**Kick-off: wall plastering robot**

Plastering contractors can spray mortar quickly, but they can't find enough people to level it. They want a wall plastering robot that one operator pushes up to a freshly sprayed wall. It draws a blade up the wall and leaves a flat, plumb coat. We plan 200 machines a year.

**Work**
- Ceilings up to 3.0 m, in strips at least 1.1 m wide.
- Blade speed at least 0.25 m/s against 200 N of mortar drag, while carrying 20 kg of surplus mortar.
- Coat thickness adjustable over at least 20 mm.
- Finished wall within 3 mm under a 2 m straightedge.
- Floors out of level by up to 20 mm per metre, in any direction. The machine finds plumb itself.

**Site**
- It must pass rough door openings 0.9 m wide and 2.1 m high. Anything wider may come off with hand tools.
- At most 190 kg, ready to work without mortar.
- Wet, alkaline mortar, grit and splashes. Indoor use, 5 to 40 °C.

**Power and safety**
- 48 V from its own battery, 700 W rated, and 1.5 hours at that rating between charges.
- A blade that snags must not overturn the machine.
- The stop button, or a loss of power, must leave every raised load held.

**Cost**
Works cost is to stay below 8,000 euros, including drives and battery. Tooling has to pay for itself at 200 a year.

**Who builds it**
We are a mid-sized builder of construction machines with our own machining, fabrication, finishing and assembly. Our regular suppliers cover castings, forgings, mouldings, extrusions, springs, rubber, electronics and drive components. Use whichever of them suits.

Please come back with a layout, the load cases, and a plain statement of what is met and what still needs testing.

# The design

**What the wall asks of the machine**

The blade meets 200 N of drag and carries 196 N of mortar, well in front of whatever carries it and up to 3 m high. The machine also has to fit under a 2.1 m lintel. Three problems follow: reach, plumb and tipping.

**1. Two stages, because of the door**

A fixed 3 m column can't pass a 2.1 m opening. I use a mast that ends at 1,772 mm and a 1,800 mm stage that slides on it. The stage travels 1,200 mm and the blade head travels 1,675 mm along the stage. The top edge can reach 3,128 mm.

**2. One rope for both lifts**

Separate drives for stage and head would need a second motor, brake and amplifier, which the cost aim speaks against. One 3 mm rope runs from a winch over the mast and round the stage to the head. The head climbs first, then meets pads under the stage's cap and takes the stage with it. Both come down by their own weight.

- Load: by estimate the stage weighs 29 kg and the head 15 kg. (29 + 15 + 20) × 9.81 + 200 = 828 N, or 890 N with 7 % lost in the sheaves.
- Drive: a 1.27 N m servo, a 30:1 worm at 70 % and a 29 mm drum radius give 1.27 × 30 × 0.7 / 0.029 = 920 N.
- Speed: 3,000 / 30 = 100 rpm on a 58 mm pitch diameter gives 0.30 m/s.

The margin is only 3 %. A worm also loses more at low speed, so the servo's torque limit rises at starting.

**3. An aluminium stage with five rail seats**

The stage is a 6063 extrusion, 209 × 76 mm, with lanes for the rope. I expect one die to pay for itself at 360 m a year, but its price has yet to be set against the welding it saves. A welded steel stage would add weight at the worst height and would need straightening. Two size 15 rails run in four carriages on the mast, and two size 20 rails carry the head. Drag and mortar tip the stage by 200 × 0.29 + 196 × 0.16 = 89 N m. Over guide bars 261 mm apart that is 342 N a pair, before dead weight. The wall's push on the raised blade, up to 145 N, tips it the other way and puts 145 × 1.68 / 0.261 = 933 N on the upper pair. One carriage is rated at 11.4 kN. Three roller sliders steady the lowered stage on a centre rail.

**4. Plumb at the mast, not at the wheels**

The front legs could tilt the whole machine. But a leg set 0.5 mm wrong, on a wheelbase of 535 mm to the castors' pivots, becomes 0.5 × 3,000 / 535 = 2.8 mm at the ceiling. That is too coarse for a plumb wall. So the mast pivots on two 20 mm pins, and a telescopic stay with a preloaded 16 × 5 ball screw holds it. An inclinometer closes the loop.

- Moment about the pins: drag 200 × 0.47 and mortar 196 × 0.34 give 161 N m. Dead weight adds about 127 N m by estimate.
- Stay: 1,700 N on a 257 mm lever gives 437 N m. The screw needs 1,700 × 0.005 / (2π × 0.9) = 1.5 N m, from a 3 N m stepper.
- Mast: two 40 × 40 × 3 tubes have 4.7 cm³ each. Even the full 288 N m gives only about 45 MPa at the foot's bolt holes, against a yield strength of 235.

**5. Coat thickness from a feed table**

Mast and stay stand on one aluminium table, so feeding doesn't disturb plumb. A second screw unit, equal to the stay's, moves it 30 mm on two size 15 rails. Sharing the unit saves a set of parts.

**6. Three points on a bad floor**

The rear castors sit on a rocker that swings ±2.35°, so all four wheels stay on the floor. Each front wheel moves 35 mm down and 15 mm up on a self-locking 1,500 N actuator. If the front wheels carried everything at the mass limit, each would take (210 × 9.81 + 200) / 2 = 1,130 N. A small actuator on each fork presses a spring-steel tongue on the tread as a brake.

**7. A blade that gives way before the machine does**

The blade frame tips up to 10° on one shaft. Two springs of 8.1 N/mm, preloaded by 19 mm, act 45 mm above it. At the top edge, 138 mm above it, that holds 2 × 8.1 × 19 × 45 / 138 = 100 N. Below that force the feed alone sets the coat. At full tip the blade pushes with 145 N, and by estimate the raised machine holds 150. That is too close to count on: it has to be tested, and the springs softened if the machine gives way first.

Outriggers would steady the raised machine, but they add mass and get in the way along a wall. Yet it needs them: two fold-out front feet, low enough to pass under the scraper, must lengthen its stand toward the wall, and switches must block lifting until both press on the floor. Their reach has to be worked out; their mass comes off the 18 kg left. I also limit the rope pull to 650 N for the head alone and 1,000 N with the stage. Drag tips the machine about the front wheels with 200 × 0.35 = 70 N m. Its weight holds about 190 N m with a full trough and 670 × 0.35 = 235 N m with an empty one, estimates to be tested.

**8. Keeping mortar out and loads held**

The cabinet has gasketed doors, a bellows round the stay, a splash wall in front of the electrics and a splash cover on the battery. Blade and scraper are stainless steel. The stop button drops the contactor and the brake supply. Spring-applied brakes then hold lift, feed and stay, while legs and wheel brakes lock themselves.

Two coiled cords feed the mast. Their plugs have 12 and 5 pins, so they can't be swapped. The servo's cables climb the mast in clips.

**Making 200 a year**

- Frame, mast and stay: sawn S235 tube and laser-cut plate, welded. Guide seats are milled and dowel holes reamed after welding, so weld distortion doesn't reach the rails.
- Cabinet, console, winch guards and trough: laser-cut, folded DC01 sheet, powder coated. Neither these nor the weldments need dies, which serves the cost aim.
- Table, blocks, drum and head cheeks: 6061, sawn, laser-cut, milled or turned.
- Pins and shafts, except the blade's: turned C45, zinc plated.
- Blade frame: 304 tube and sheet, welded, on a turned 304 shaft.
- Bought: rails, carriages, ball screws, motors, reducer, actuators, wheels, pillow blocks, battery and controls.

**Building and servicing it**

1. Weld, machine and coat the weldments.
2. Fit forks, wheels, front feet, rocker and castors.
3. Fit tray, feed unit, table and stay.
4. Fit electrics, battery with its cover, and splash wall.
5. Lower the cabinet over the stay. It can't go on once the mast is in place.
6. Bolt the mast to its foot and to the stay's pillow blocks.
7. Fit the stage, then head, trough and blade.
8. Pass the rope through the upper winch guard's slot and reeve it, screw on both guards, plug in the cords, zero the inclinometer and check both rope limits with a scale.

The doors open onto battery and electrics. Behind the mast the rope could draw fingers onto an open drum, so two screwed-on sheet guards close round it. The rope enters by a slot 8 mm wide, 50 mm above the place where it meets the drum.

**Check against the brief**

The model below doesn't have the front feet and hinge-side door seals yet; it can't be released without both.

- 3.0 m ceiling: met. The trough's rear wall stands 3 mm above the blade's edge, so a 3 mm gap remains at the ceiling.
- Strip width: met, 1.3 m.
- Speed, drag and mortar: to be tested. The calculation gives 0.30 m/s and 920 N against 890 N, but the weights and losses in it are estimates, and the guides' own friction is left out. If the pull falls short, the drum must get smaller; 0.25 m/s needs a radius of only 24 mm.
- Coat range: met, 30 mm between stops and 28 mm under drive.
- 3 mm flatness: missed by the machine below 253 mm, where the scraper leaves 7 mm; to be tested above.
- Floor slope: met. Along the wall the two legs must differ by 475 × 0.02 = 9.5 mm and can differ by 50, and the rocker's 2.35° is 41 mm per metre. Toward the wall the mast's 3° is 52. How truly it finds plumb is to be tested; the inclinometer's 0.01° is 0.5 mm over 3 m.
- Doorway: met with blade and trough removed (six screws and two clips). It is 755 mm wide with castors swung out, and 2,038 mm high to the whisker's tip.
- Mass: to be tested. Summed estimates come to 172 kg without front feet, over the 160 kg budget but under 190. To be weighed with them.
- Power: running time met, 48 V × 32 Ah / 700 W = 2.2 hours. The lift takes 10 A × 48 V = 480 W, with short peaks above the rating. That leaves 220 W for steppers and controls, whose draw has to be added up.
- Snagged blade: to be tested. By estimate the rope limit lets it take 570 N, and the castors lift at 670 N; with a full trough it is 370 against 550 N.
- Standing firm when raised: missed. With a full trough a push can tip it; the front feet's reach, hinges and switches have to be worked out.
- Loads held: to be tested. The brakes close by springs when the power goes. The lift's must hold 64 × 9.81 × 0.029 / 30 = 0.6 N m at the servo, and its torque isn't specified yet. Stage and head hang on one 3 mm rope, whose breaking load and bending life have to be worked out.
- Mortar, splashes and 5 to 40 °C: missed at the doors, otherwise to be tested. The doors have no gasket on their hinge side, so splashes can reach battery and electrics; a lip seal must close that gap up to the gasket's ends. The door's rear edge swings 5 mm deeper there as it opens, so the lip's section and fixing have to be worked out. The battery also faces the cabinet's front opening, so a sheet cover shields its front and inner side. Alkali attacks the aluminium of stage, head and drum, which needs rinsing after each shift.
- Works cost: not costed, so the parts list must be priced against the 8,000 euros. The single lift drive, the shared screw unit and the folded and welded parts serve it.

Still open: raised with 20 kg and without front feet, the machine tips at about 4.3° by estimate, which a push can cause. Even with them it is moved only when lowered. The finishing edge comes down only to 253 mm above the floor. Below it the scraper leaves the coat about 7 mm thicker, down to 77 mm, and under that nothing levels it. All of this would be finished by hand. Will the buyer accept that handwork?

design.py (build123d, millimetres) builds the pieces and their assembly, and ends with product, the parts list, where each made piece names the folder of its shop programs. Its other words: bodies: what moves as one, the first standing still; joins: how the copies of a body hold; joints: a tree, each at 0 in the pose drawn; stops: copies that meet at the end of a range; loops: pins that close a linkage; couples: gears, screws, belts and cables; rolls: how it runs on the floor; springs: their two ends; cables: drawn only; order: each copy with the way it comes from, and how far; show: about six seconds of the product at work; along: threaded on before the wire is fixed; slings: cloth or cord fast to two bodies; bends: pressed aside as the other moves; carries: the load of its use; yearly: how many are made in a year; spec: the ratings, loads, sizes and flows of such a product; drives: what moves each axis; tools: tool points with their payload; unit: two parts of one bought reducer or screw. Part 1 of 6:

FILE: design.py
"""Wall plastering robot: a wheeled base, a mast that is fed and plumbed, and a rope winch that lifts stage and blade."""

import math
from functools import cache

from build123d import *

# x runs along the blade, the wall is at -y, and y = 0 is the cabinet's front.

X, Y, Z = Vector(1, 0, 0), Vector(0, 1, 0), Vector(0, 0, 1)
SIDES = (-1, 1)
PITCH = {3: 0.5, 4: 0.7, 5: 0.8, 6: 1, 8: 1.25, 10: 1.5, 12: 1.75, 16: 2}
CLEAR = {3: 3.4, 4: 4.5, 5: 5.5, 6: 6.6, 8: 9, 10: 11}
RIVET_HOLE = {4: 6, 5: 7}
CLINCH = {3: (4.2, 6.3, 1.5), 4: (5.4, 7.9, 2)}  # self-clinching nuts: hole, body, height
TUBE, PLATE, SKIN = 40, 6, 1.5  # frame tube, welded plates, covers
FACED = 1  # milled off a guide's seat; what stays beside it is the datum edge
DOWEL_D, DOWEL_LENGTH, DOWEL_IN, DOWEL_PRESS, DOWEL_SLIP = 5, 12, 7, 4.98, 5.05

# Base frame
HALF, LENGTH, DECK = 275, 450, 305
RAIL_X, RAIL_Z = HALF - TUBE / 2, DECK - TUBE / 2
CROSS_Y = (20, 330)
REAR_Y, CHANNEL_WALL = LENGTH - TUBE / 2, 3
REAR_TIE_X, REAR_TIE_WALL, BOXING_LENGTH = 40, 3, 140  # a bump at the castors twists the channel at the pin: two ties lead that into the cross rail
BED_X, BED_TOP, BED_LENGTH, BED_WALL = 120, 460, 350, 5
BED_Z = BED_TOP + FACED - TUBE / 2
BULKHEAD_T, BULKHEAD_SEAT = 8, 92
ROCKER_Z, ROCKER_LENGTH, ROCKER_W, ROCKER_H, ROCKER_SWING = 279, 510, 30, 25, 2.35
BOSS_D, BOSS_H, ROCKER_PIN = 46, 16, 16

# Wheels and legs
WHEEL_R, WHEEL_W, WHEEL_X, FRONT_Y, TRAIL = 100, 46, 237.5, -105, 40
FORK_IN, FORK_T, CASTOR_IN, CHEEK_T, LEG_IN, LEG_REACH = 27, 6, 29, 4, 33.5, 180
LEG_DOWN, LEG_UP = 35, 15  # of the wheel; the frame can lean 1.6 degrees toward the wall
AXLE_D, AXLE_HALF, GUIDE_UP = 16, 38, 85
BRIDGE_Z, JACK_TOP, JACK_FRONT, JACK_W, JACK_DEEP, JACK_T, LUG_HOLE, LUG_GAP = 212, 440, -21, 40, 60, 2, 13, 9
FORK_PIN_Z, JACK_PIN_Z = BRIDGE_Z + PLATE + LUG_HOLE, JACK_TOP + CHEEK_T + LUG_HOLE
BRAKE_Y, BRAKE_HOLES = 30, (-19, 19)  # a push rod presses a tongue on the tread
BRAKE_STROKE, BRAKE_BITE = 12, 6.2  # on a new tread the force cut-off stops the rod at the bite; the rest of the stroke follows wear and tolerance
TONGUE_W, TONGUE_T, TONGUE_BEND, TONGUE_ANGLE, TONGUE_END, TONGUE_HOLES = 46, 0.6, -2, 17.5, 46, [(-15, -26), (15, -26)]
LEAD_Z = JACK_TOP - 18

# Cabinet and doors
ROOF, SHOULDER, OPENING_X, OPENING_Z = 840, 45, 190, 560
SKIRT_Z, SKIRT_HOLE, SKIRT_Y, SKIRT_REAR_X, SKIRT_FRONT_X = 316, 5.5, (33, 128, 223, 318, 413), (-250, -125, 0, 125, 250), (-250, 250)
DOOR_Y, DOOR_Z, DOOR_W, DOOR_H, DOOR_GAP, DOOR_DEEP = 211.5, 558.5, 377, 423, 2, 16
HINGE_Y, HINGE_IN, LATCH_Y = 388, 8.5, 62
SILL_W, SILL_T, SILL_OVER, GASKET_T = 20, 4, 10, 8
JAMB_X = HALF - SKIN - SILL_W
CAM_Z, CAM_T = JAMB_X - SKIN - HALF, 3
TRAY_T, TRAY_OPEN, TRAY_FLANGE, TRAY_GAP, U_NUT_T = 2, 141, 22, 0.7, 0.6  # the cabinet clears the flanges all round; U-nuts lead it in and fill the gap at the screws
TRAY_RAIL_Y = (80, 250, 388)

# Console; on its panel u runs to the operator's right and v up the slope
CONSOLE_X, CONSOLE_FRONT, CONSOLE_LIP, CONSOLE_TOP, SLOPE = 203, 281, 870, 1044, 54
CONSOLE_RIDGE = LENGTH - (CONSOLE_TOP - CONSOLE_LIP) / math.tan(math.radians(SLOPE))
SCREEN_V, SCREEN_W, SCREEN_H, BEZEL = 121, 204, 145, 6
STOP_AT, GAUGE_AT = (-138, 175), (140, 23)
BUTTONS, RECOVERY_AT = [(-138, 125), (138, 175), (138, 125), (138, 75), (-41, 23), (41, 23)], (-138, 75)  # the first is the reset
HANDLE_U, HANDLE_V, HANDLE_SPAN, BACKING_T = 182, 108, 160, 4
LID_HINGE_U, LID_HINGE_V, LID_HINGE_H, LID_OPEN = 68, 206, 10, 160
COVER_HOLES = [(x, z) for x in (-193, 0, 193) for z in (849, 1034)]
SOCKETS = [(-170, 1003), (-170, 949)]
UPPER_PINS, LOWER_PINS = 12, 5  # GX20 inserts: neither cord's plug fits the other's socket

# Electrics; on the backplate u runs toward the wall and v is the height
BACK_X, BACK_Y, BACK_W, BACK_TOP = -142, 217.5, 265, 735
DIN_V, DIN_LENGTH = 705, 248
DIN_UNITS = {"Breaker": (-103, 36, 85, 72, 2), "Contactor": (-61, 45, 80, 86, 4), "Safety relay": (-26, 22.5, 99, 96, 3), "Converter": (10.5, 48, 110, 98, 4), "PLC": (79, 86, 90, 76, 7)}  # u, width, height, depth, terminals
DIN_TIERS = {"Safety relay": (-6, 6)}  # two rows of terminals
RESISTOR_AT, RESISTOR_SIZE = (108, 385), (30, 50, 16)
SERVO_AT, STEPPER_AT, BOARD_AT, STRIP_AT, FUSES_AT = (80, 580), [(50, 408), (-45, 408)], (-45, 580), (-45, 512), [(-45, 483), (70, 485)]
SERVO_SIZE, STEPPER_SIZE, STRIP_SIZE, FUSES_SIZE = (76, 128, 52), (76, 104, 34), (110, 18, 16), (80, 18, 22)
BOARD_W, BOARD_H, BOARD_T, STANDOFF = 136, 92, 1.6, 10
BOARD_HOLES = [(a * (BOARD_W / 2 - 5), b * (BOARD_H / 2 - 5)) for a in (-1, 0, 1) for b in SIDES]
BOARD_SOCKETS = [(-45, 36), (30, 36), (-44, -36), (-19, -36), (20, -36), (44, -36)]  # J1 to J6
BACK_RAIL_Y, BACK_FOOT = (110, 325), [(-158, 130), (-158, 280)]
BACK_FLANGE, WALL_X, WALL_T, WALL_SCREWS = 24, -197, 1.5, (350, 600, 715)  # the splash wall shuts the electrics off from the front opening
WALL_Y, WALL_SCREW_X = BACK_Y - BACK_W / 2, BACK_X - 13
WALL_HOLE, WALL_LEADS = 25, [(28, 372), (58, 390), (58, 360), (58, 330), (58, 600), (58, 632)]  # y, z: legs, wheel brakes, servo
BATTERY_AT, BATTERY_SIZE = (198, 228), (100, 265, 310)
BATTERY_HOLES = [(a * 25, b * 142) for a in SIDES for b in SIDES]
SHIELD_T, SHIELD_TOP, SHIELD_GAP = 1, 680, 2  # the battery's splash cover; the battery's front screws hold its foot

# Profile rails: width, height, waist, screw, counterbore depth; carriage: top, gap, width, length, block, holes along, across
GUIDE = {15: (15, 15, 11, 4, 5.3, 28, 4.3, 34, 61.4, 39.4, 26, 26), 20: (20, 17.5, 14.6, 5, 8.5, 30, 4.6, 44, 92.2, 65.2, 50, 32)}
RAIL_PITCH = 60

# Screw unit, twice; z runs along the screw from the housing's top
STROKE, SCREW_LEAD = 15, 5
HOUSING_W, HOUSING_D, HOUSING_H, TRUNNION = 88, 60, 80, 38
FLANGE_HOLES = [(a * 37, b * 20) for a in SIDES for b in SIDES]
HOUSING_DOWELS, BEARING_TOP, BEARING_D, BEARING_W, BEARING_SHOULDER = (-37, 37), 8, 28, 8, 3  # 7001
BEARING_SEAT = BEARING_TOP + 2 * BEARING_W
RING_NUT_D, RING_NUT_PITCH, RING_NUT_H, RING_NUT_NOSE, RING_NUT_BORE, RING_NUT_TAPPED = 30, 1, 7, 2.5, 20, 6.5  # M30 x 1; it clamps the outer rings on the shoulder
NEMA_HOLES = [(a * 23.57, b * 23.57) for a in SIDES for b in SIDES]  # NEMA 23
NUT_HOLES = [(19 * math.cos(math.radians(a)), 19 * math.sin(math.radians(a))) for a in (45, 135, 225, 315)]  # SFU1605
NUT_Z = PLATE + STROKE + 5
NUT_SEAT = NUT_Z + 10
COUPLING_Z = -BEARING_SEAT - 30
COUPLING_SCREWS, FLAT = [(5, COUPLING_Z + 8.5), (4, COUPLING_Z - 8.5)], 0.5  # shaft's radius, z; depth of the shafts' flats

# Feed table
FEED_Y, FEED_Z, FEED_RAIL_Y, FEED_RAIL_LENGTH, FEED_CARRIAGE_Y = 148, 445, 200, 290, (105, 290)
TABLE_Z, TABLE_T = BED_TOP + GUIDE[15][5], 12
TABLE_TOP = TABLE_Z + TABLE_T
PIVOT_Y, PIVOT_Z, BLOCK_X, BLOCK_W, BLOCK_HOLES, BLOCK_DOWELS = 30, 530, 160, 50, (-20, 20), (-15, 15)
NUT_BLOCK_W, NUT_BLOCK_T, NUT_BLOCK_HOLES, NUT_SHIM_T = 50, 20, (-15, 15), 1
NUT_BLOCK_Y, NUT_BLOCK_TOP = FEED_Y - NUT_SEAT - NUT_BLOCK_T / 2, TABLE_Z - NUT_SHIM_T - FEED_Z

# Mast
MAST_X, MAST_Y, MAST_FOOT, MAST_TOP = 88, -74, 52, 1772
MAST_FRONT, MAST_BACK = MAST_Y - TUBE / 2, MAST_Y + TUBE / 2
SLIDER_TIES, PLAIN_TIES, TOP_TIE = (72, 370, 820), (918, 1190), 1752
FOOT_BOLTS, FOOT_HALF, FOOT_T = (490, 543), 131.5, 12
FOOT_DOWEL_Z = sum(FOOT_BOLTS) / 2  # mast and foot are reamed after welding, through one jig
MOUNT_T, SHIM_T, MOUNT_HOLES, MOUNT_HOLE, SLIDER_DROP = 14, 1, (-15, 15), 7, 52
SLIDER_HOLES = [(a * 13.5, b * 15) for a in SIDES for b in SIDES]
GUIDE_Z, BAR_T, BAR_HALF, BAR_DOWELS = (1444, 1705), 20, 94, (-45, 45)
BAR_HOLES = [(a * 45, b * 15) for a in SIDES for b in SIDES]
SWITCH_X, TILT_HOLES = 32, (-26, 26)
SENSOR_AT, SENSOR_Y, SENSOR_T, SENSOR_HOLES, HEAD_SWITCH_Z = (128, 62), -79, 3, (66, 96), 115  # the beams pass under the lowered head
BOX_W, BOX_DEEP, BOX_FLOOR, BOX_HOLES, PORT_H, PORT_LENGTH = 40, 30, 4, (-15, 15), 12, 12  # junction boxes on the left upright's back
BOX_Z, BOX_LENGTHS = (1497, 190), (90, 60)  # upper and lower
CORD_D, CORD_CLIP_Z, LEAD_CLIP_Z, LEAD_CLIP_X, CLIP_FOOT = 5, (1380, 1412), (1410, 1479), (38, 10, -39), 19
BUFFER_X, CORD_X, CORD_FOOT, CORD_TOP_Y = 97, 54, (60, 1478), -14
EYE_Z, PAD_T, PILLOW_H, PILLOW_BOLTS = 1662, 20, 33.3, 95  # UCP204
EYE_Y = MAST_BACK + PAD_T + PILLOW_H

# Stay
STAY_ANGLE, STAY_PIVOT_Z, STAY_TUBE, STAY_LENGTH, RAM, COLLAR_W, COLLAR_H, COLLAR_SKIRT = 14.7, 715, 60, 534, 50, 76, 24, 12
STAY_WAY = Vector(0, -math.sin(math.radians(STAY_ANGLE)), math.cos(math.radians(STAY_ANGLE)))
STAY_PIVOT_Y = EYE_Y + (EYE_Z - STAY_PIVOT_Z) * math.tan(math.radians(STAY_ANGLE))
STAY_EYE = (EYE_Z - STAY_PIVOT_Z) / STAY_WAY.Z - TRUNNION
STAY_AT_ROOF = EYE_Y + (EYE_Z - ROOF) * math.tan(math.radians(STAY_ANGLE))
RAM_GUIDE_T, RAM_LENGTH, RAM_CAP_T, BELLOWS_H = 8, 912, 8, 126
RAM_START = NUT_SEAT + RAM_GUIDE_T + PLATE
BRACKET_X, BRACKET_T, BRACKET_HOLES, BRACKET_DOWELS = HOUSING_W / 2 + 1.2, 5, [(28, -45), (28, 45)], [(28, -25), (28, 25)]

# Winch and rope
WINCH_Z, REDUCER_X, REDUCER_H, WORM_OFFSET, MOTOR_SEAT, RATIO = 1030, 75, 50, 40, 70, 30
HEAD_PULL, STAGE_PULL = 650, 1000  # newtons: the drive's limits on the rope, while it lifts the head alone, and head and stage
HUB_SCREW_Z = -15
SERVO_HALF, SERVO_FLANGE, SERVO_BODY, SERVO_LENGTH, SERVO_SOCKETS = 30, 7, 62, 119, [(11, 100), (-11, 100)]
WINCH_Y = MAST_BACK + PLATE + REDUCER_H
REDUCER_HOLES = [(a * 30, b * 35) for a in SIDES for b in SIDES]  # size 40 worm reducer
SERVO_HOLES = [(35 * math.cos(math.radians(a)), 35 * math.sin(math.radians(a))) for a in (45, 135, 225, 315)]  # 60 mm servo flange
DRUM_D, DRUM_FLANGE, DRUM_CHEEK, DRUM_LEFT, DRUM_RIGHT, DRUM_HUB, DRUM_BLOCK_T, DRUM_BLOCK_HOLES = 55, 92, 5, -72, 14, -80, 15, (-44, 44)
KEY_X, KEY_LENGTH = ((DRUM_LEFT + DRUM_RIGHT) / 2, REDUCER_X), 50
GUARD_X, GUARD_HALF, GUARD_IN, GUARD_T, GUARD_HOLE = KEY_X[0], 48.5, 50, 1.5, (34, 60)  # two equal guards close round the drum, from above and below
ROPE_D, ROPE_X, ROPE_Y, SHEAVE_R, SHEAVE_HUB, LUG_T = 3, 53, -146, 25, 6.5, 8
DRUM_R = (DRUM_D + ROPE_D) / 2
ANCHOR_X, ANCHOR_R, ROPE_TURNS = 5, 17, 21  # the rope's end lies in a cross hole; over five turns never leave the drum
ANCHOR_HOLE, POCKET_D, POCKET_FLOOR, FERRULE_D, FERRULE_LENGTH = 4, 7, 5, 6.5, 12  # a ferrule, swaged on the rope, pulls on the pocket's floor; a set screw holds it there when the rope is slack
FERRULE_R = ANCHOR_R - (POCKET_D - FERRULE_D) / 2
MAST_SHEAVE_Z, FOOT_SHEAVE_Z, TOP_SHEAVE_Z, KEEPER_R = 1810, 1198, 2936, 30
ROPE_RISE = Vector(-36, WINCH_Y - DRUM_R, MAST_SHEAVE_Z)  # over the middle of the working turns: the rope leans 2 degrees at most
ROPE_FALL = Vector(-ROPE_X, ROPE_Y, MAST_SHEAVE_Z)
ROPE_SPAN = (ROPE_RISE - ROPE_FALL).length
MAST_SHEAVE_Y = (ROPE_SPAN - SHEAVE_R, SHEAVE_R)  # from the falling rope
MAST_KEEPERS = [(y + s * KEEPER_R / math.sqrt(2), KEEPER_R / math.sqrt(2)) for s, y in zip((1, -1), MAST_SHEAVE_Y)]
FOOT_KEEPER = (ROPE_X - SHEAVE_R + KEEPER_R / math.sqrt(2), -KEEPER_R / math.sqrt(2))

# Stage
STAGE_Z, STAGE_LENGTH, STAGE_HALF, STAGE_FRONT, STAGE_SEAT, STAGE_BACK, STAGE_WEB, STAGE_FLANGE, STAGE_LIP = 1110, 1800, 103.5, -160, -148, -104, 5, 9, 20
STAGE_TOP = STAGE_Z + STAGE_LENGTH
STAGE_DOWN, STAGE_UP, HEAD_DOWN = 1060, 140, 1675
RUNG_Z, RUNG_PITCH, RUNG_H, WINDOWS, WINDOW_W, WINDOW_R, FOOT_WINDOW_W, FOOT_WINDOW_Z = 1446, 287, 44, 5, 82, 5, 112, 1170
BACK_RAIL_X, BACK_RAIL_Z, BACK_RAIL_LENGTH, SIDE_RAIL_Y = 75, 2082, 1644, -143
CENTRE_RAIL_LENGTH, CENTRE_HOLES = 1780, [RUNG_Z + k * RUNG_PITCH for k in range(-1, WINDOWS + 1)]
CAP_T, HORN_X, HORN_HOLES, HORN_BLOCK_Z = 8, 99.5, (-154, -138), STAGE_TOP - 8
BUMPER_D, BUMPER_LENGTH, HEAD_STOP_Z = 32, 30, 1136
BUFFER_H, BUFFER_Y, STOP_H, STOP_HOLES = 15, -112.5, 36, (-15, -29)  # under the back rails; the buffers meet the lower guide bar
STAGE_STOP_Z = GUIDE_Z[0] - 30 - STAGE_UP - BUFFER_H
YOKE_HOLES = [(-28, 1159), (28, 1159)]
FLAG_W, FLAG_H, FLAG_T, FLAG_HOLES, SHOCK_STROKE, OVERRUN = 20, 40, 3, (-14, 14), 8, 32
FLAGS = [(SWITCH_X, RUNG_Z + 4 * RUNG_PITCH), (-SWITCH_X, RUNG_Z)]  # behind two rungs
SWITCHES = [
    (SWITCH_X, FLAGS[0][1] - STAGE_DOWN - SHOCK_STROKE / 2),  # wholly covered from 10 above the shock absorbers to 10 below the end of their stroke
    (-SWITCH_X, FLAGS[1][1] + FLAG_H / 2 + STAGE_UP - OVERRUN),  # it trips with the overrun left to stop in, and stays tripped on the buffers
]
WHISKER_AT, WHISKER_LEAN, WHISKER_HOLES, WHISKER_FOOT = (-8, -150, 2954), 42, (-9, 9), [(-22, -166), (6, -166)]

# Head and blade
HEAD_Z, HEAD_X, HEAD_T, HEAD_TOP, ARM_TOP = 2860, STAGE_HALF + GUIDE[20][5], 12, 2905, 2851
ARM_X = HEAD_X + HEAD_T / 2
BEAM_Y, BEAM_Z, BEAM_LEG, BEAM_HOLES, TIE_AT = -243, 2827, 70, (2837, 2860, 2883), (-264, 2838)
TROUGH_LENGTH, TROUGH_BACK, TROUGH_FRONT, TROUGH_H, TROUGH_LOW, TROUGH_LIP, TROUGH_HOLES = 1380, -252, -362, 140, 92, 15, (-290, -340)
BLADE_LENGTH, BLADE_TUBE, BLADE_FRONT, BLADE_LOW, BLADE_HIGH, FRAME_HALF = 1300, 20, -422, 2815, 2965, 620
BLADE_HOLES = [190 * k for k in range(-3, 4)]
TIP_Y, TIP_Z, TIP_ANGLE, TIP_SHAFT, TIP_BRACKET_W = -405, 2850, 10, 12, 40
SPRING_Z, SPRING_SEAT, SPRING_WASHER, SPRING_POST = 2895, -377, 1.6, -363
SPRING_FITTED, SPRING_FREE, SPRING_D, SPRING_WIRE, SPRING_COILS = 42, 61, 17, 2.25, 10  # 8.1 N/mm: the blade gives way from 100 N at its top edge and is fully back at 145; the raised machine holds 150
BRACKET_TIE_AT = (-406, 2872)
EDGE_RISE, EDGE_LEG, EDGE_FLANGE, EDGE_T, BEVEL = 55, 28, 50, 2, 25
SCRAPER_LENGTH, SCRAPER_W, SCRAPER_T = 1250, 29, 3  # it strikes off roughly, 7 behind the top edge, and is still 0.8 clear of the finished coat at full tip

LOW, HIGH = (Align.CENTER, Align.CENTER, Align.MIN), (Align.CENTER, Align.CENTER, Align.MAX)
CUT = Mode.SUBTRACT


def on(point, up, x=None):
    """A place whose z axis is up."""
    return Location(Plane(Vector(point), x_dir=x, z_dir=up))


PANEL = on((0, LENGTH, CONSOLE_LIP), (0, math.sin(math.radians(SLOPE)), math.cos(math.radians(SLOPE))), -X)
BACK = on((BACK_X, BACK_Y, 0), -X, -Y)
FEED = on((0, FEED_Y, FEED_Z), -Y, X)
STAY = on(Vector(0, STAY_PIVOT_Y, STAY_PIVOT_Z) + STAY_WAY * TRUNNION, STAY_WAY, X)
UNITS = (FEED, STAY)
SCREW_BEARINGS = [unit * Pos(0, 0, z) for unit in UNITS for z in (BEARING_W - BEARING_SEAT, -BEARING_SEAT)]
LEGS = [Pos(s * WHEEL_X, FRONT_Y, 0) for s in SIDES]
CASTORS = [Pos(s * WHEEL_X, REAR_Y, 0) for s in SIDES]
DOORS = [Pos(s * HALF, DOOR_Y, DOOR_Z) * Rot(0, 90 - 90 * s, 0) for s in SIDES]
LATCHES = [on((s * HALF, LATCH_Y, DOOR_Z), s * X, -Y) for s in SIDES]
WINCH = Pos(0, WINCH_Y, WINCH_Z)
SERVO = WINCH * Pos(REDUCER_X, WORM_OFFSET, MOTOR_SEAT)
GUARDS = [WINCH * Pos(GUARD_X, 0, 0) * Rot(0, turn, 0) for turn in (0, 180)]
MOUNTS = [on((0, MAST_FRONT, z), -Y, X if k else -X) for k, z in enumerate(SLIDER_TIES)]
SLIDERS = [at * Pos(0, -SLIDER_DROP, SHIM_T + MOUNT_T) for at in MOUNTS]
ROPE_PLANE = on(ROPE_FALL, Z, (ROPE_RISE - ROPE_FALL).cross(Z))
SHEAVES = [
    *[ROPE_PLANE * on((0, y, 0), -X) for y in MAST_SHEAVE_Y],
    *[on((s * (ROPE_X - SHEAVE_R), STAGE_FRONT + SHEAVE_HUB, FOOT_SHEAVE_Z), Y) for s in SIDES],
    on((ROPE_X, ROPE_Y - SHEAVE_R, TOP_SHEAVE_Z), -X),
]
BUMPER = on((0, STAGE_FRONT, HEAD_STOP_Z), -Y)
FLAG_SEATS = [on((x, STAGE_FRONT + STAGE_WEB, z), Y, X) for x, z in FLAGS]
STOP_BLOCKS = [Pos(s * BACK_RAIL_X, STAGE_SEAT, STAGE_STOP_Z) for s in SIDES]
SLACK_SWITCH = on((0, MAST_BACK, TOP_TIE), Y, X)
BOXES = [on((-MAST_X, MAST_BACK, z), Y, Z) for z in BOX_Z]
BOX_PORTS = (  # the cord's gland, then those of the sensors
    [on((-BOX_LENGTHS[0] / 2, 0, PORT_H), -X, Z), *[on((u, BOX_W / 2, PORT_H), Y, Z) for u in (30, 15, 0, -15, -30)]],
    [on((BOX_LENGTHS[1] / 2, 0, PORT_H), X, Z), *[on((-BOX_LENGTHS[1] / 2, v, PORT_H), -X, Z) for v in (-12.5, 0, 12.5)]],
)
BRAKES = [leg * Pos(0, BRAKE_Y, BRIDGE_Z + PLATE) for leg in LEGS]
FEED_RAILS = [on((s * BED_X, FEED_RAIL_Y, BED_TOP), Z, Y) for s in SIDES]
BACK_RAILS = [on((s * BACK_RAIL_X, STAGE_SEAT, BACK_RAIL_Z), Y, Z) for s in SIDES]
SIDE_RAILS = [on((s * STAGE_HALF, SIDE_RAIL_Y, STAGE_Z + STAGE_LENGTH / 2), s * X, Z) for s in SIDES]
FEED_CARRIAGES = [on((s * BED_X, y, BED_TOP), Z, Y) for s in SIDES for y in FEED_CARRIAGE_Y]
STAGE_CARRIAGES = [on((s * BACK_RAIL_X, STAGE_SEAT, z), Y, Z) for s in SIDES for z in GUIDE_Z]
HEAD_CARRIAGES = [on((s * STAGE_HALF, SIDE_RAIL_Y, HEAD_Z), s * X, Z) for s in SIDES]
PILLOWS = [on((s * MAST_X, MAST_BACK + PAD_T, EYE_Z), Y, -s * Z) for s in SIDES]
STAY_BRACKETS = [Pos(s * BRACKET_X, STAY_PIVOT_Y, TABLE_TOP) * Rot(0, 0, 90 - 90 * s) for s in SIDES]
WHISKER = on(WHISKER_AT, Y, X) * Rot(0, 0, 180 - WHISKER_LEAN)
CLEVISES = [leg * on((LUG_GAP + PLATE, 0, z), X, Y) for leg in LEGS for z in (FORK_PIN_Z, JACK_PIN_Z)]


# Features that the pieces share


def block(x0, x1, y0, y1, z0, z1, mode=Mode.ADD):
    with Locations(((x0 + x1) / 2, (y0 + y1) / 2, (z0 + z1) / 2)):
        Box(abs(x1 - x0), abs(y1 - y0), abs(z1 - z0), mode=mode)


def boss(d, height, *places, mode=Mode.ADD):
    with Locations(*places):
        Cylinder(d / 2, height, align=LOW, mode=mode)


def drill(d, depth, *places):
    with Locations(*places):
        Cylinder(d / 2, depth, align=HIGH, mode=CUT)


def tap(d, depth, *places):
    """A blind thread, its core hole two pitches deeper, and the drill's point."""
    core, deep = round(d - PITCH[d], 1) / 2, depth + 2 * PITCH[d]
    drill(d, depth, *places)
    drill(2 * core, deep, *places)
    with Locations(*[at * Pos(0, 0, -deep) for at in places]):
        Cone(0, core, 0.6 * core, align=HIGH, mode=CUT)


def dowel_hole(*places):
    """Reamed to the depth that the dowel is pressed to; the drill goes 0.5 deeper."""
    drill(DOWEL_PRESS, DOWEL_IN, *places)
    drill(4.7, DOWEL_IN + 0.5, *places)
    with Locations(*[at * Pos(0, 0, -DOWEL_IN - 0.5) for at in places]):
        Cone(0, 2.35, 1.41, align=HIGH, mode=CUT)


def countersink(size, depth, *places):
    """For an ISO 10642 screw."""
    drill(CLEAR[size], depth, *places)
    with Locations(*places):
        Cone(size / 2, 1.12 * size, 0.62 * size, align=HIGH, mode=CUT)


def outline(points):
    """A face through (u, v) corners; a third number rounds that corner."""
    face = Face(Wire.make_polygon([p[:2] for p in points]))
    for u, v, radius in (p for p in points if len(p) == 3):
        face = face.fillet_2d(radius, [face.vertices().sort_by_distance((u, v, 0))[0]])
    return face


def rectangle(u0, u1, v0, v1, radius=0):
    return [(u, v, radius) if radius else (u, v) for u, v in ((u0, v0), (u1, v0), (u1, v1), (u0, v1))]


def both_sides(half):
    """The corners of an outline that is symmetric about u = 0."""
    return [*half, *[(-p[0], *p[1:]) for p in reversed(half)]]


def prism(plane, points, depth, mode=Mode.ADD):
    extrude(plane * outline(points), depth, dir=plane.z_dir, mode=mode)


def turned(points, place=Pos(), mode=Mode.ADD):
    """Revolves (radius, z) corners about the z axis of the place."""
    revolve(place * (Plane.XZ * outline(points)), Axis.Z.located(place), mode=mode)


def hexagon(flats, height, place=Pos(), mode=Mode.ADD):
    corner = flats / math.sqrt(3)
    prism(Plane(place), [(corner * math.cos(k * math.pi / 3), corner * math.sin(k * math.pi / 3)) for k in range(6)], height, mode)


def box_tube(plane, width, height, wall, length):
    prism(plane, rectangle(-width / 2, width / 2, -height / 2, height / 2, 2 * wall), length)
    prism(plane, rectangle(wall - width / 2, width / 2 - wall, wall - height / 2, height / 2 - wall, wall), length, CUT)


def slot(plane, u, v0, v1, width, depth):
    """A slot whose ends are centred at v0 and v1."""
    ends = Edge.make_three_point_arc((u + width / 2, v1), (u, v1 + width / 2), (u - width / 2, v1)), Edge.make_three_point_arc((u - width / 2, v0), (u, v0 - width / 2), (u + width / 2, v0))
    rim = Wire([ends[0], Edge.make_line(ends[0] @ 1, ends[1] @ 0), ends[1], Edge.make_line(ends[1] @ 1, ends[0] @ 0)])
    extrude(plane * Face(rim), depth, dir=plane.z_dir, mode=CUT)


def folded(path, t, radius):
    """The section of a bent sheet that lies to the left of the path; radius is the inner one."""
    points = [Vector(p) for p in path]
    left = [Z.cross((b - a).normalized()) for a, b in zip(points, points[1:])]
    near, far = [path[0]], [tuple(points[0] + left[0] * t)[:2]]
    for p, a, b in zip(points[1:], left, left[1:]):
        q, turns_left = p + (a + b) * (t / (1 + a.dot(b))), a.cross(b).Z > 0
        near.append((p.X, p.Y, radius + t * turns_left))
        far.append((q.X, q.Y, radius + t * (not turns_left)))
    return [*near, path[-1], tuple(points[-1] + left[-1] * t)[:2], *reversed(far)]


def flange(middle, out, up, length, height, t):
    """A square flange, bent at one thickness; middle is the middle of its outer corner."""
    plane = Plane(Vector(middle), x_dir=out, z_dir=out.cross(up)).offset(-length / 2)
    prism(plane, folded([(-4 * t, 0), (0, 0), (0, height)], t, t), length)


def rail_holes(length):
    count = int((length - 14) // RAIL_PITCH) + 1
    return [(k - (count - 1) / 2) * RAIL_PITCH for k in range(count)]


def carriage_holes(size, height=0):
    top, along, across = GUIDE[size][5], *GUIDE[size][10:]
    return [Pos(a * along / 2, b * across / 2, top + height) for a in SIDES for b in SIDES]


def ear_holes(size, upright=True):
    """The two screws of a drive or terminal strip."""
    return [(0, s * (size[1] / 2 + 6)) if upright else (s * (size[0] / 2 + 6), 0) for s in SIDES]


PLATE_UNIT_HOLES = [(u + a, v + b) for (u, v), size, upright in [(SERVO_AT, SERVO_SIZE, True), (RESISTOR_AT, RESISTOR_SIZE, True), *[(at, STEPPER_SIZE, True) for at in STEPPER_AT], (STRIP_AT, STRIP_SIZE, False), *[(at, FUSES_SIZE, False) for at in FUSES_AT]] for a, b in ear_holes(size, upright)]
DIN_HOLES = [(s * (DIN_LENGTH / 2 - 20), DIN_V) for s in SIDES]
TRAY_HOLES = [(s * RAIL_X, y) for s in SIDES for y in TRAY_RAIL_Y]
STANDOFF_HOLES = [(BOARD_AT[0] + u, BOARD_AT[1] + v) for u, v in BOARD_HOLES]
BAR_HEADS = [(s * BACK_RAIL_X + at.position.Y, at.position.X) for s in SIDES for at in carriage_holes(15)]
TRAY_NUT_HOLES = [*BACK_FOOT, *[(BATTERY_AT[0] + x, BATTERY_AT[1] + y) for x, y in BATTERY_HOLES]]
RIVET_NUTS = [*[Pos(x, y, DECK) for x, y in TRAY_HOLES], *[Pos(x, y, DECK + TRAY_T) for x, y in TRAY_NUT_HOLES], *[at * Pos(x, 0) for at in (*MOUNTS, SLACK_SWITCH) for x in MOUNT_HOLES]]
SKIRT_SEATS = [*[on((s * HALF, y, SKIRT_Z), s * X, Z) for s in SIDES for y in SKIRT_Y], *[on((x, LENGTH, SKIRT_Z), Y, Z) for x in SKIRT_REAR_X], *[on((x, 0, SKIRT_Z), -Y, Z) for x in SKIRT_FRONT_X]]
HANDLE_HOLES = [(a * HANDLE_U, HANDLE_V + b * HANDLE_SPAN / 2) for a in SIDES for b in SIDES]
LID_HINGE_HOLES = [(a * LID_HINGE_U + b * 13.5, LID_HINGE_V) for a in SIDES for b in SIDES]
DOWELS = {  # by the piece that they are pressed into
    **{f"Screw housing-{k}": [unit * Pos(x, 0) for x in HOUSING_DOWELS] for k, unit in enumerate(UNITS, 1)},
    **{f"Pivot block-{k}": [on((s * BLOCK_X + x, PIVOT_Y, TABLE_TOP), -Z) for x in BLOCK_DOWELS] for k, s in enumerate(SIDES, 1)},
    **{f"Guide bar-{k}": [on((x, MAST_FRONT - PLATE, z), Y) for x in BAR_DOWELS] for k, z in enumerate(GUIDE_Z, 1)},
    "Feed table-1": [at * Pos(x, y) for at in STAY_BRACKETS for x, y in BRACKET_DOWELS],
    "Foot plate-1": [on((s * MAST_X, MAST_BACK, FOOT_DOWEL_Z), -Y) for s in SIDES],
}


# Base frame, welded


def make_side_rail():
    with BuildPart() as rail:
        box_tube(Plane.XZ, TUBE, TUBE, 2, TUBE - LENGTH)
        drill(RIVET_HOLE[5], 2, *[Pos(0, y, TUBE / 2) for y in TRAY_RAIL_Y])
    return rail.part


def make_cross_rail():
    with BuildPart() as rail:
        box_tube(Plane.YZ.offset(TUBE - HALF), TUBE, TUBE, 2, 2 * (HALF - TUBE))
    return rail.part


def make_rear_channel():
    half, inner = TUBE / 2, TUBE / 2 - CHANNEL_WALL
    with BuildPart() as channel:  # it lies open side down over the rocker
        prism(Plane.YZ.offset(CHANNEL_WALL - HALF), both_sides([(half, 0), (half, TUBE), (inner, TUBE), (inner, CHANNEL_WALL)]), 2 * (HALF - CHANNEL_WALL))
        drill(ROCKER_PIN + 0.1, TUBE, on((0, half, DECK - ROCKER_Z), Y))
    return channel.part


def make_boxing_plate():
    half = TUBE / 2 - CHANNEL_WALL - 0.5
    with BuildPart() as plate:  # welded to both flanges over the pin, it keeps the channel square
        prism(Plane.XY, rectangle(-BOXING_LENGTH / 2, BOXING_LENGTH / 2, -half, half, 2), PLATE)
    return plate.part


def make_rear_tie():
    with BuildPart() as tie:
        box_tube(Plane.XZ, TUBE, TUBE, REAR_TIE_WALL, CROSS_Y[1] + TUBE - REAR_Y)
    return tie.part


def make_channel_cap():
    with BuildPart() as cap:
        prism(Plane.YZ.offset(-CHANNEL_WALL / 2), rectangle(-TUBE / 2, TUBE / 2, -TUBE / 2, TUBE / 2, 1), CHANNEL_WALL)
    return cap.part


def make_bed_post():
    with BuildPart() as post:
        box_tube(Plane.XY, TUBE, TUBE, 2, BED_Z - TUBE / 2 - DECK)
    return post.part


def make_bed_rail():
    seat = BED_TOP - BED_Z
    with BuildPart() as rail:
        box_tube(Plane.XZ, TUBE, TUBE, BED_WALL, -BED_LENGTH)
        block(-GUIDE[15][0] / 2, TUBE / 2, 0, BED_LENGTH, seat, TUBE / 2, CUT)  # milled after welding
        drill(4, BED_WALL - FACED, *[Pos(0, FEED_RAIL_Y + y, seat) for y in rail_holes(FEED_RAIL_LENGTH)])
        drill(4, BED_WALL, *[on((-TUBE / 2, y, 0), -X) for y in BACK_RAIL_Y])
    return rail.part


def make_bulkhead():
    half = BED_X - TUBE / 2
    with BuildPart() as bulkhead:  # carries the feed's screw unit
        prism(Plane.XY.offset(PLATE), both_sides([(50, 30), (half, 6), (half, -14), (50, -30)]), -BULKHEAD_T)
        block(-BULKHEAD_SEAT / 2, BULKHEAD_SEAT / 2, -30, 30, PLATE - BULKHEAD_T, 0, CUT)  # seat and dowel holes are machined after welding, in one set-up with the rails' seats
        drill(24, PLATE, Pos(0, 0, PLATE))
        drill(CLEAR[5], PLATE, *[Pos(x, y, PLATE) for x, y in FLANGE_HOLES])
        drill(DOWEL_SLIP, PLATE, *[Pos(x, 0, PLATE) for x in HOUSING_DOWELS])
    return bulkhead.part


def make_leg_cheek():
    side = Plane.YZ.offset(-CHEEK_T / 2)
    root, nose = -FRONT_Y, -FRONT_Y - LEG_REACH
    with BuildPart() as cheek:
        prism(side, [(root, DECK), (nose, DECK, 3), (nose, 235, 60), (-29, 50, 27), (33, 50, 27), (63, DECK - TUBE, 40), (root, DECK - TUBE)], CHEEK_T)
        slot(side, 0, WHEEL_R - LEG_DOWN, WHEEL_R + LEG_UP, AXLE_D + 0.4, CHEEK_T)
        slot(side, 0, WHEEL_R + GUIDE_UP - LEG_DOWN, WHEEL_R + GUIDE_UP + LEG_UP, 8.4, CHEEK_T)
    return cheek.part


def make_leg_top():
    with BuildPart() as top:
        prism(Plane.XY, rectangle(-LEG_IN, LEG_IN, -FRONT_Y - LEG_REACH, -FRONT_Y), PLATE)
        prism(Plane.XY, rectangle(-18, 18, -19, 78, 10), PLATE, CUT)  # the actuator passes with its lead and plug
    return top.part


def make_leg_front():
    nose = 1 - FRONT_Y - LEG_REACH
    with BuildPart() as front:
        prism(Plane.YZ.offset(-LEG_IN), folded([(nose, DECK - PLATE), (nose, 236), (nose + 8, 204)], 3, 3), 2 * LEG_IN)
    return front.part


def make_jack_housing():
    half, rear = JACK_W / 2, JACK_FRONT + JACK_DEEP
    with BuildPart() as housing:  # open at the rear
        prism(Plane.XY, folded([(-half, rear), (-half, JACK_FRONT), (half, JACK_FRONT), (half, rear)], JACK_T, JACK_T), JACK_TOP - DECK)
    return housing.part


def make_jack_cap():
    with BuildPart() as cap:
        prism(Plane.XY, rectangle(-JACK_W / 2, JACK_W / 2, JACK_FRONT, JACK_FRONT + JACK_DEEP, 4), CHEEK_T)
        prism(Plane.XY, rectangle(-LUG_GAP, LUG_GAP, -10, 10, 0.5), CHEEK_T, CUT)
    return cap.part


def make_jack_lug():
    with BuildPart() as lug:
        prism(Plane.YZ.offset(-PLATE / 2), both_sides([(11, 0), (11, LUG_HOLE + 11, 10)]), PLATE)
        drill(6.2, PLATE, on((PLATE / 2, 0, LUG_HOLE), X))
    return lug.part


# Wheel forks and rocker


def make_fork_cheek():
    with BuildPart() as cheek:
        prism(Plane.YZ, both_sides([(35, BRIDGE_Z - WHEEL_R), (30, -30, 26)]), FORK_T)
        drill(AXLE_D + 0.1, FORK_T, on((FORK_T, 0, 0), X))
        drill(6, FORK_T, on((FORK_T, 0, GUIDE_UP), X))
    return cheek.part


def make_fork_bridge():
    with BuildPart() as bridge:  # its sides stand back for the weld
        prism(Plane.XY, rectangle(-FORK_IN - 3, FORK_IN + 3, -35, BRAKE_Y + 16, 1), PLATE)
        drill(11, PLATE, Pos(0, BRAKE_Y, PLATE))
        drill(4, PLATE, *[Pos(x, BRAKE_Y, PLATE) for x in BRAKE_HOLES], *[Pos(x, y, PLATE) for x, y in TONGUE_HOLES])
    return bridge.part


def tongue_z(y):
    """The tongue's upper face, below the bridge."""
    return (TONGUE_BEND - y) * math.tan(math.radians(TONGUE_ANGLE))


def make_brake_tongue():
    with BuildPart() as tongue:  # takes the tread's pull off the push rod, and springs clear of it
        prism(Plane.YZ.offset(-TONGUE_W / 2), folded([(TONGUE_END, tongue_z(TONGUE_END)), (TONGUE_BEND, 0), (-34, 0)], TONGUE_T, 3), TONGUE_W)
        drill(CLEAR[4], TONGUE_T, *[Pos(x, y) for x, y in TONGUE_HOLES])
    return tongue.part


def make_wheel_axle():
    r = AXLE_D / 2
    with BuildPart() as axle:
        turned([(0, -AXLE_HALF), (r - 0.5, -AXLE_HALF), (r, 0.5 - AXLE_HALF), (r, AXLE_HALF - 0.5), (r - 0.5, AXLE_HALF), (0, AXLE_HALF)])
        tap(8, 17, *[on((0, 0, s * AXLE_HALF), s * Z) for s in SIDES])
    return axle.part


def make_rocker():
    with BuildPart() as rocker:
        Box(ROCKER_LENGTH, ROCKER_W, ROCKER_H)
        drill(18, ROCKER_W, on((0, ROCKER_W / 2, 0), Y))
        drill(16, ROCKER_H, *[on((s * WHEEL_X, 0, -ROCKER_H / 2), -Z) for s in SIDES])  # M16 castor stems
    return rocker.part


ROCKER_THREAD_END = -TUBE  # the nut seats on the pin's shoulder, and can't draw the channel onto the rocker
ROCKER_PIN_PROFILE = [(0, -60), (5, -60), (6, -59), (6, ROCKER_THREAD_END), (7.5, ROCKER_THREAD_END), (7.98, ROCKER_THREAD_END + 0.5), (7.98, 0), (BOSS_D / 2, 0), (BOSS_D / 2, BOSS_H - 1), (BOSS_D / 2 - 1, BOSS_H), (0, BOSS_H)]


def make_rocker_pin():
    with BuildPart() as pin:
        turned(ROCKER_PIN_PROFILE)
        turned(rectangle(4.7, 6.5, ROCKER_THREAD_END - 3, ROCKER_THREAD_END), mode=CUT)  # thread relief
    return pin.part


# Tray and backplate


def make_floor_tray():
    front, t = SKIN + TRAY_GAP, TRAY_T
    side, rear = HALF - front, LENGTH - front
    with BuildPart() as tray:
        prism(Plane.XY, both_sides([(TRAY_OPEN, 360, 6), (TRAY_OPEN, 14, 3), (195, 14), (195, front + 2 * t), (261, front + 2 * t), (261, 14), (side - 2 * t, 14), (side - 2 * t, 436), (261, 436), (261, rear - 2 * t)]), t)
        for s in SIDES:
            flange((s * side, 225, 0), s * X, Z, 422, TRAY_FLANGE, t)
            flange((s * 228, front, 0), -Y, Z, 66, TRAY_FLANGE, t)
        flange((0, rear, 0), Y, Z, 522, TRAY_FLANGE, t)
        drill(CLEAR[5], t, *[Pos(x, y, t) for x, y in TRAY_HOLES])
        drill(RIVET_HOLE[5], t, *[Pos(x, y, t) for x, y in TRAY_NUT_HOLES])
        drill(6.5, t, *[Pos(0, 0, -DECK) * at * Pos(0, 0, -front) for at in SKIRT_SEATS])  # the nuts float
    return tray.part


def make_backplate():
    half, foot, t = BACK_W / 2, DECK + TRAY_T, 2
    with BuildPart() as plate:
        prism(Plane.XY.offset(-t), both_sides([(half - 12, foot + 2 * t), (half - 12, foot + 16), (half - 2 * t, foot + 16), (half - 2 * t, BACK_TOP)]), t)
        for s in SIDES:
            flange((s * half, (foot + 16 + BACK_TOP) / 2, -t), s * X, Z, BACK_TOP - foot - 16, BACK_FLANGE, t)
        flange((0, foot, -t), -Y, Z, BACK_W - 24, 30, t)
        drill(CLEAR[4], t, *[Pos(BACK_Y - y, BED_Z, 0) for y in BACK_RAIL_Y])
        drill(CLEAR[5], t, *[on((BACK_Y - y, foot + t, BACK_X - x), Y) for x, y in BACK_FOOT])
        drill(CLINCH[4][0], t, *[Pos(u, v, 0) for u, v in PLATE_UNIT_HOLES + DIN_HOLES])
        drill(CLINCH[3][0], t, *[Pos(u, v, 0) for u, v in STANDOFF_HOLES])
        drill(CLINCH[4][0], t, *[on((half, z, BACK_X - WALL_SCREW_X), X) for z in WALL_SCREWS])
    return plate.part


def make_splash_wall():
    foot = DECK + TRAY_T + 0.5
    with BuildPart() as wall:
        prism(Plane.XY.offset(foot), folded([(BACK_X - 2, WALL_Y), (WALL_X, WALL_Y), (WALL_X, SKIN + 1.5)], WALL_T, WALL_T), BACK_TOP - foot)
        block(WALL_X, WALL_X + WALL_T, 0, 7.5, foot, DECK + 24, CUT)  # over the tray's flange
        drill(CLEAR[4], WALL_T, *[on((WALL_SCREW_X, WALL_Y, z), Y) for z in WALL_SCREWS])
        drill(WALL_HOLE, WALL_T, *[on((WALL_X, y, z), -X) for y, z in WALL_LEADS])  # a plug passes
    return wall.part


def make_battery_cover():
    t, foot = SHIELD_T, DECK + TRAY_T + 3
    (x, y), (w, l, _) = BATTERY_AT, BATTERY_SIZE
    side, front = x - w / 2 - SHIELD_GAP - t, y - l / 2 - SHIELD_GAP
    with BuildPart() as cover:  # it stands between the front opening and the battery
        prism(Plane.YZ.offset(side + 2 * t), folded([(front - 15, foot), (front, foot), (front, SHIELD_TOP)], t, t), x + w / 2 - side - 2 * t)
        flange((side, front - t, (foot + 4 + SHIELD_TOP) / 2), -X, Y, SHIELD_TOP - foot - 4, 255, t)
        drill(CLEAR[5], t, *[Pos(x + u, y + v, foot + t) for u, v in BATTERY_HOLES if v < 0])
    return cover.part


def make_relay_board():
    with BuildPart() as board:
        prism(Plane.XY, rectangle(-BOARD_W / 2, BOARD_W / 2, -BOARD_H / 2, BOARD_H / 2), BOARD_T)
        drill(3.2, BOARD_T, *[Pos(u, v, BOARD_T) for u, v in BOARD_HOLES])
    return board.part

# Cabinet, doors and console


def make_cabinet_wrap():
    high = ROOF - DECK
    with BuildPart() as wrap:
        prism(Plane.XZ.offset(-SKIN), folded([(HALF, 0), (HALF, high), (-HALF, high), (-HALF, 0)], SKIN, SHOULDER - SKIN), 2 * SKIN - LENGTH)
        prism(Plane.YZ.offset(-HALF), rectangle(DOOR_Y - DOOR_W / 2, DOOR_Y + DOOR_W / 2, DOOR_Z - DECK - DOOR_H / 2, DOOR_Z - DECK + DOOR_H / 2, 1), 2 * HALF, CUT)
        roof = Plane.XY.offset(high - SKIN)
        prism(roof, rectangle(-40, 40, STAY_AT_ROOF - 57, STAY_AT_ROOF + 57, 5), SKIN, CUT)  # under the bellows
        prism(roof, rectangle(-190, 190, CONSOLE_FRONT + 17, LENGTH - 16, 8), SKIN, CUT)  # under the console
        drill(SKIRT_HOLE, SKIN, *[on((s * HALF, y, SKIRT_Z - DECK), s * X) for s in SIDES for y in SKIRT_Y])
    return wrap.part


def make_cabinet_rear():
    with BuildPart() as panel:
        prism(Plane.XZ, both_sides([(HALF, 0), (HALF, ROOF - DECK, SHOULDER)]), SKIN)
        drill(SKIRT_HOLE, SKIN, *[on((x, 0, SKIRT_Z - DECK), Y) for x in SKIRT_REAR_X])
    return panel.part


def make_cabinet_front():
    with BuildPart() as panel:
        prism(Plane.XZ, both_sides([(OPENING_X, OPENING_Z - DECK, 3), (OPENING_X, 0), (HALF, 0), (HALF, ROOF - DECK, SHOULDER)]), SKIN)
        drill(SKIRT_HOLE, SKIN, *[on((x, 0, SKIRT_Z - DECK), Y) for x in SKIRT_FRONT_X])
    return panel.part


def make_door():
    w, h, notch = DOOR_W / 2 - DOOR_GAP, DOOR_H / 2 - DOOR_GAP, 2 * SKIN + 0.5
    with BuildPart() as door:
        block(-SKIN, 0, notch - w, w - notch, notch - h, h - notch)
        for s in SIDES:
            flange((0, s * w, 0), s * Y, -X, 2 * (h - notch), DOOR_DEEP, SKIN)
            flange((0, 0, s * h), s * Z, -X, 2 * (w - notch), DOOR_DEEP, SKIN)
        drill(5.3, SKIN, *[on((-HINGE_IN, HINGE_Y - DOOR_Y, s * h), s * Z) for s in SIDES])
        drill(22.3, SKIN, on((0, LATCH_Y - DOOR_Y, 0), X))
    return door.part


def make_door_sill():
    with BuildPart() as sill:
        block(-SKIN - SILL_W, -SKIN, -DOOR_W / 2 - SILL_OVER, DOOR_W / 2 + SILL_OVER, -SILL_T / 2, SILL_T / 2)
        drill(DOWEL_PRESS, SILL_T, Pos(-HINGE_IN, HINGE_Y - DOOR_Y, SILL_T / 2))  # holds the hinge pin
    return sill.part


def door_rim(outside):
    """Three sides of the door's opening, from 12 inside its edge to so far outside."""
    w, h, end = DOOR_W / 2, DOOR_H / 2, DOOR_W / 2 - 40
    return [(end, h + outside), (-w - outside, h + outside), (-w - outside, -h - outside), (end, -h - outside), (end, 12 - h), (12 - w, 12 - h, 3), (12 - w, h - 12, 3), (end, h - 12)]


def make_door_jamb():
    with BuildPart() as jamb:
        prism(Plane.YZ.offset(JAMB_X - HALF), door_rim(SILL_OVER), -SKIN)
    return jamb.part


def make_door_gasket():
    with BuildPart() as gasket:  # the door's rim presses it by a third
        prism(Plane.YZ.offset(JAMB_X - HALF), door_rim(-0.5), GASKET_T)
    return gasket.part


CONSOLE_PATH = [(0, 0), (0, CONSOLE_LIP - ROOF), (CONSOLE_RIDGE - LENGTH, CONSOLE_TOP - ROOF), (CONSOLE_FRONT + SKIN - LENGTH, CONSOLE_TOP - ROOF)]


def make_console_shell():
    panel = Pos(0, -LENGTH, -ROOF) * PANEL
    inside = Plane(panel).offset(-SKIN)
    with BuildPart() as shell:
        prism(Plane.YZ.offset(SKIN - CONSOLE_X), folded(CONSOLE_PATH, SKIN, SKIN), 2 * (CONSOLE_X - SKIN))
        prism(inside, rectangle(-96, 96, SCREEN_V - 69, SCREEN_V + 69, 1), SKIN, CUT)  # 7 inch panel: 192 x 138
        prism(inside, rectangle(GAUGE_AT[0] - 22.7, GAUGE_AT[0] + 22.7, GAUGE_AT[1] - 11.2, GAUGE_AT[1] + 11.2), SKIN, CUT)
        drill(22.3, SKIN, *[panel * Pos(u, v) for u, v in [STOP_AT, RECOVERY_AT, *BUTTONS]])  # 22 mm buttons
        drill(CLEAR[6], SKIN, *[panel * Pos(u, v) for u, v in HANDLE_HOLES])
        drill(CLEAR[3], SKIN, *[panel * Pos(u, v) for u, v in [*LID_HINGE_HOLES, (0, LID_HINGE_V)]])
    return shell.part


def make_console_cheek():
    foot, lip, ridge, front = CONSOLE_PATH
    with BuildPart() as cheek:
        prism(Plane.YZ.offset(-SKIN / 2), [foot, (*lip, 2 * SKIN), (*ridge, 2 * SKIN), front, (front[0], 0)], SKIN)
    return cheek.part


def make_console_frame():
    half, high = CONSOLE_X - SKIN, CONSOLE_TOP - ROOF - SKIN
    with BuildPart() as frame:
        prism(Plane.XZ, rectangle(-half, half, 0, high), -2)
        prism(Plane.XZ, rectangle(16 - half, half - 16, 17, high - 17, 4), -2, CUT)
        drill(CLINCH[4][0], 2, *[on((x, 0, z - ROOF), -Y) for x, z in COVER_HOLES])
    return frame.part


def make_console_cover():
    with BuildPart() as cover:
        prism(Plane.XZ, rectangle(-CONSOLE_X, CONSOLE_X, 0.5, CONSOLE_TOP - ROOF, 1.5), -SKIN)
        drill(CLEAR[4], SKIN, *[on((x, 0, z - ROOF), -Y) for x, z in COVER_HOLES])
        drill(20.2, SKIN, *[on((x, 0, z - ROOF), -Y) for x, z in SOCKETS])  # GX20 sockets
    return cover.part


def make_handle_backing():
    with BuildPart() as strip:  # spreads a push on the handle along the panel
        prism(Plane.XY, rectangle(-15, 15, -HANDLE_SPAN / 2 - 12, HANDLE_SPAN / 2 + 12, 3), BACKING_T)
        drill(CLEAR[6], BACKING_T, *[Pos(0, s * HANDLE_SPAN / 2, BACKING_T) for s in SIDES])
    return strip.part


def make_screen_strap():
    with BuildPart() as strap:
        prism(Plane.XZ.offset(-15), folded([(-103, -SKIN), (-103, -30), (103, -30), (103, -SKIN)], 2, 2), 30)
        drill(CLEAR[4], 2, *[Pos(s * 50, 0, -28) for s in SIDES])
    return strap.part


def make_screen_lid():
    with BuildPart() as lid:
        prism(Plane.XY, rectangle(-111, 111, -79, 79, 4), 3)
    return lid.part


# Screw unit, table and stay


def make_screw_housing():
    floor, seat = -BEARING_SEAT - BEARING_SHOULDER, BEARING_D / 2
    with BuildPart() as housing:
        Box(HOUSING_W, HOUSING_D, HOUSING_H, align=HIGH)
        drill(RING_NUT_D - RING_NUT_PITCH, BEARING_TOP, Pos())
        drill(RING_NUT_D, RING_NUT_TAPPED, Pos())
        turned([(0, -BEARING_TOP), (seat + 0.5, -BEARING_TOP), (seat, -BEARING_TOP - 0.5), (seat, -BEARING_SEAT), (12, -BEARING_SEAT), (12, floor), (19.1, floor), (19.1, 0.5 - HOUSING_H), (19.6, -HOUSING_H), (0, -HOUSING_H)], mode=CUT)  # two 7001; NEMA 23 pilot, through which a socket reaches the nut
        tap(5, 12, *[Pos(x, y) for x, y in FLANGE_HOLES], *[on((x, y, -HOUSING_H), -Z) for x, y in NEMA_HOLES])
        tap(10, 15, *[on((s * HOUSING_W / 2, 0, -TRUNNION), s * X) for s in SIDES])
        dowel_hole(*[Pos(x, 0) for x in HOUSING_DOWELS])
        drill(22, 16, on((0, HOUSING_D / 2, COUPLING_Z), Y))  # for the coupling's screws
    return housing.part


RING_NUT_PROFILE = [
    (RING_NUT_BORE / 2, 0), (BEARING_D / 2 - 0.25, 0), (BEARING_D / 2 - 0.25, RING_NUT_NOSE), (RING_NUT_D / 2 - 0.6, RING_NUT_NOSE), (RING_NUT_D / 2, RING_NUT_NOSE + 0.6),
    (RING_NUT_D / 2, RING_NUT_H), (RING_NUT_BORE / 2, RING_NUT_H),
]


def make_ring_nut():
    with BuildPart() as nut:  # its nose bears on the outer ring alone; it goes in with thread locker and has 1 of thread to spare
        turned(RING_NUT_PROFILE)
        drill(2, 3, *[Pos(s * 12, 0, RING_NUT_H) for s in SIDES])  # for a pin spanner
    return nut.part
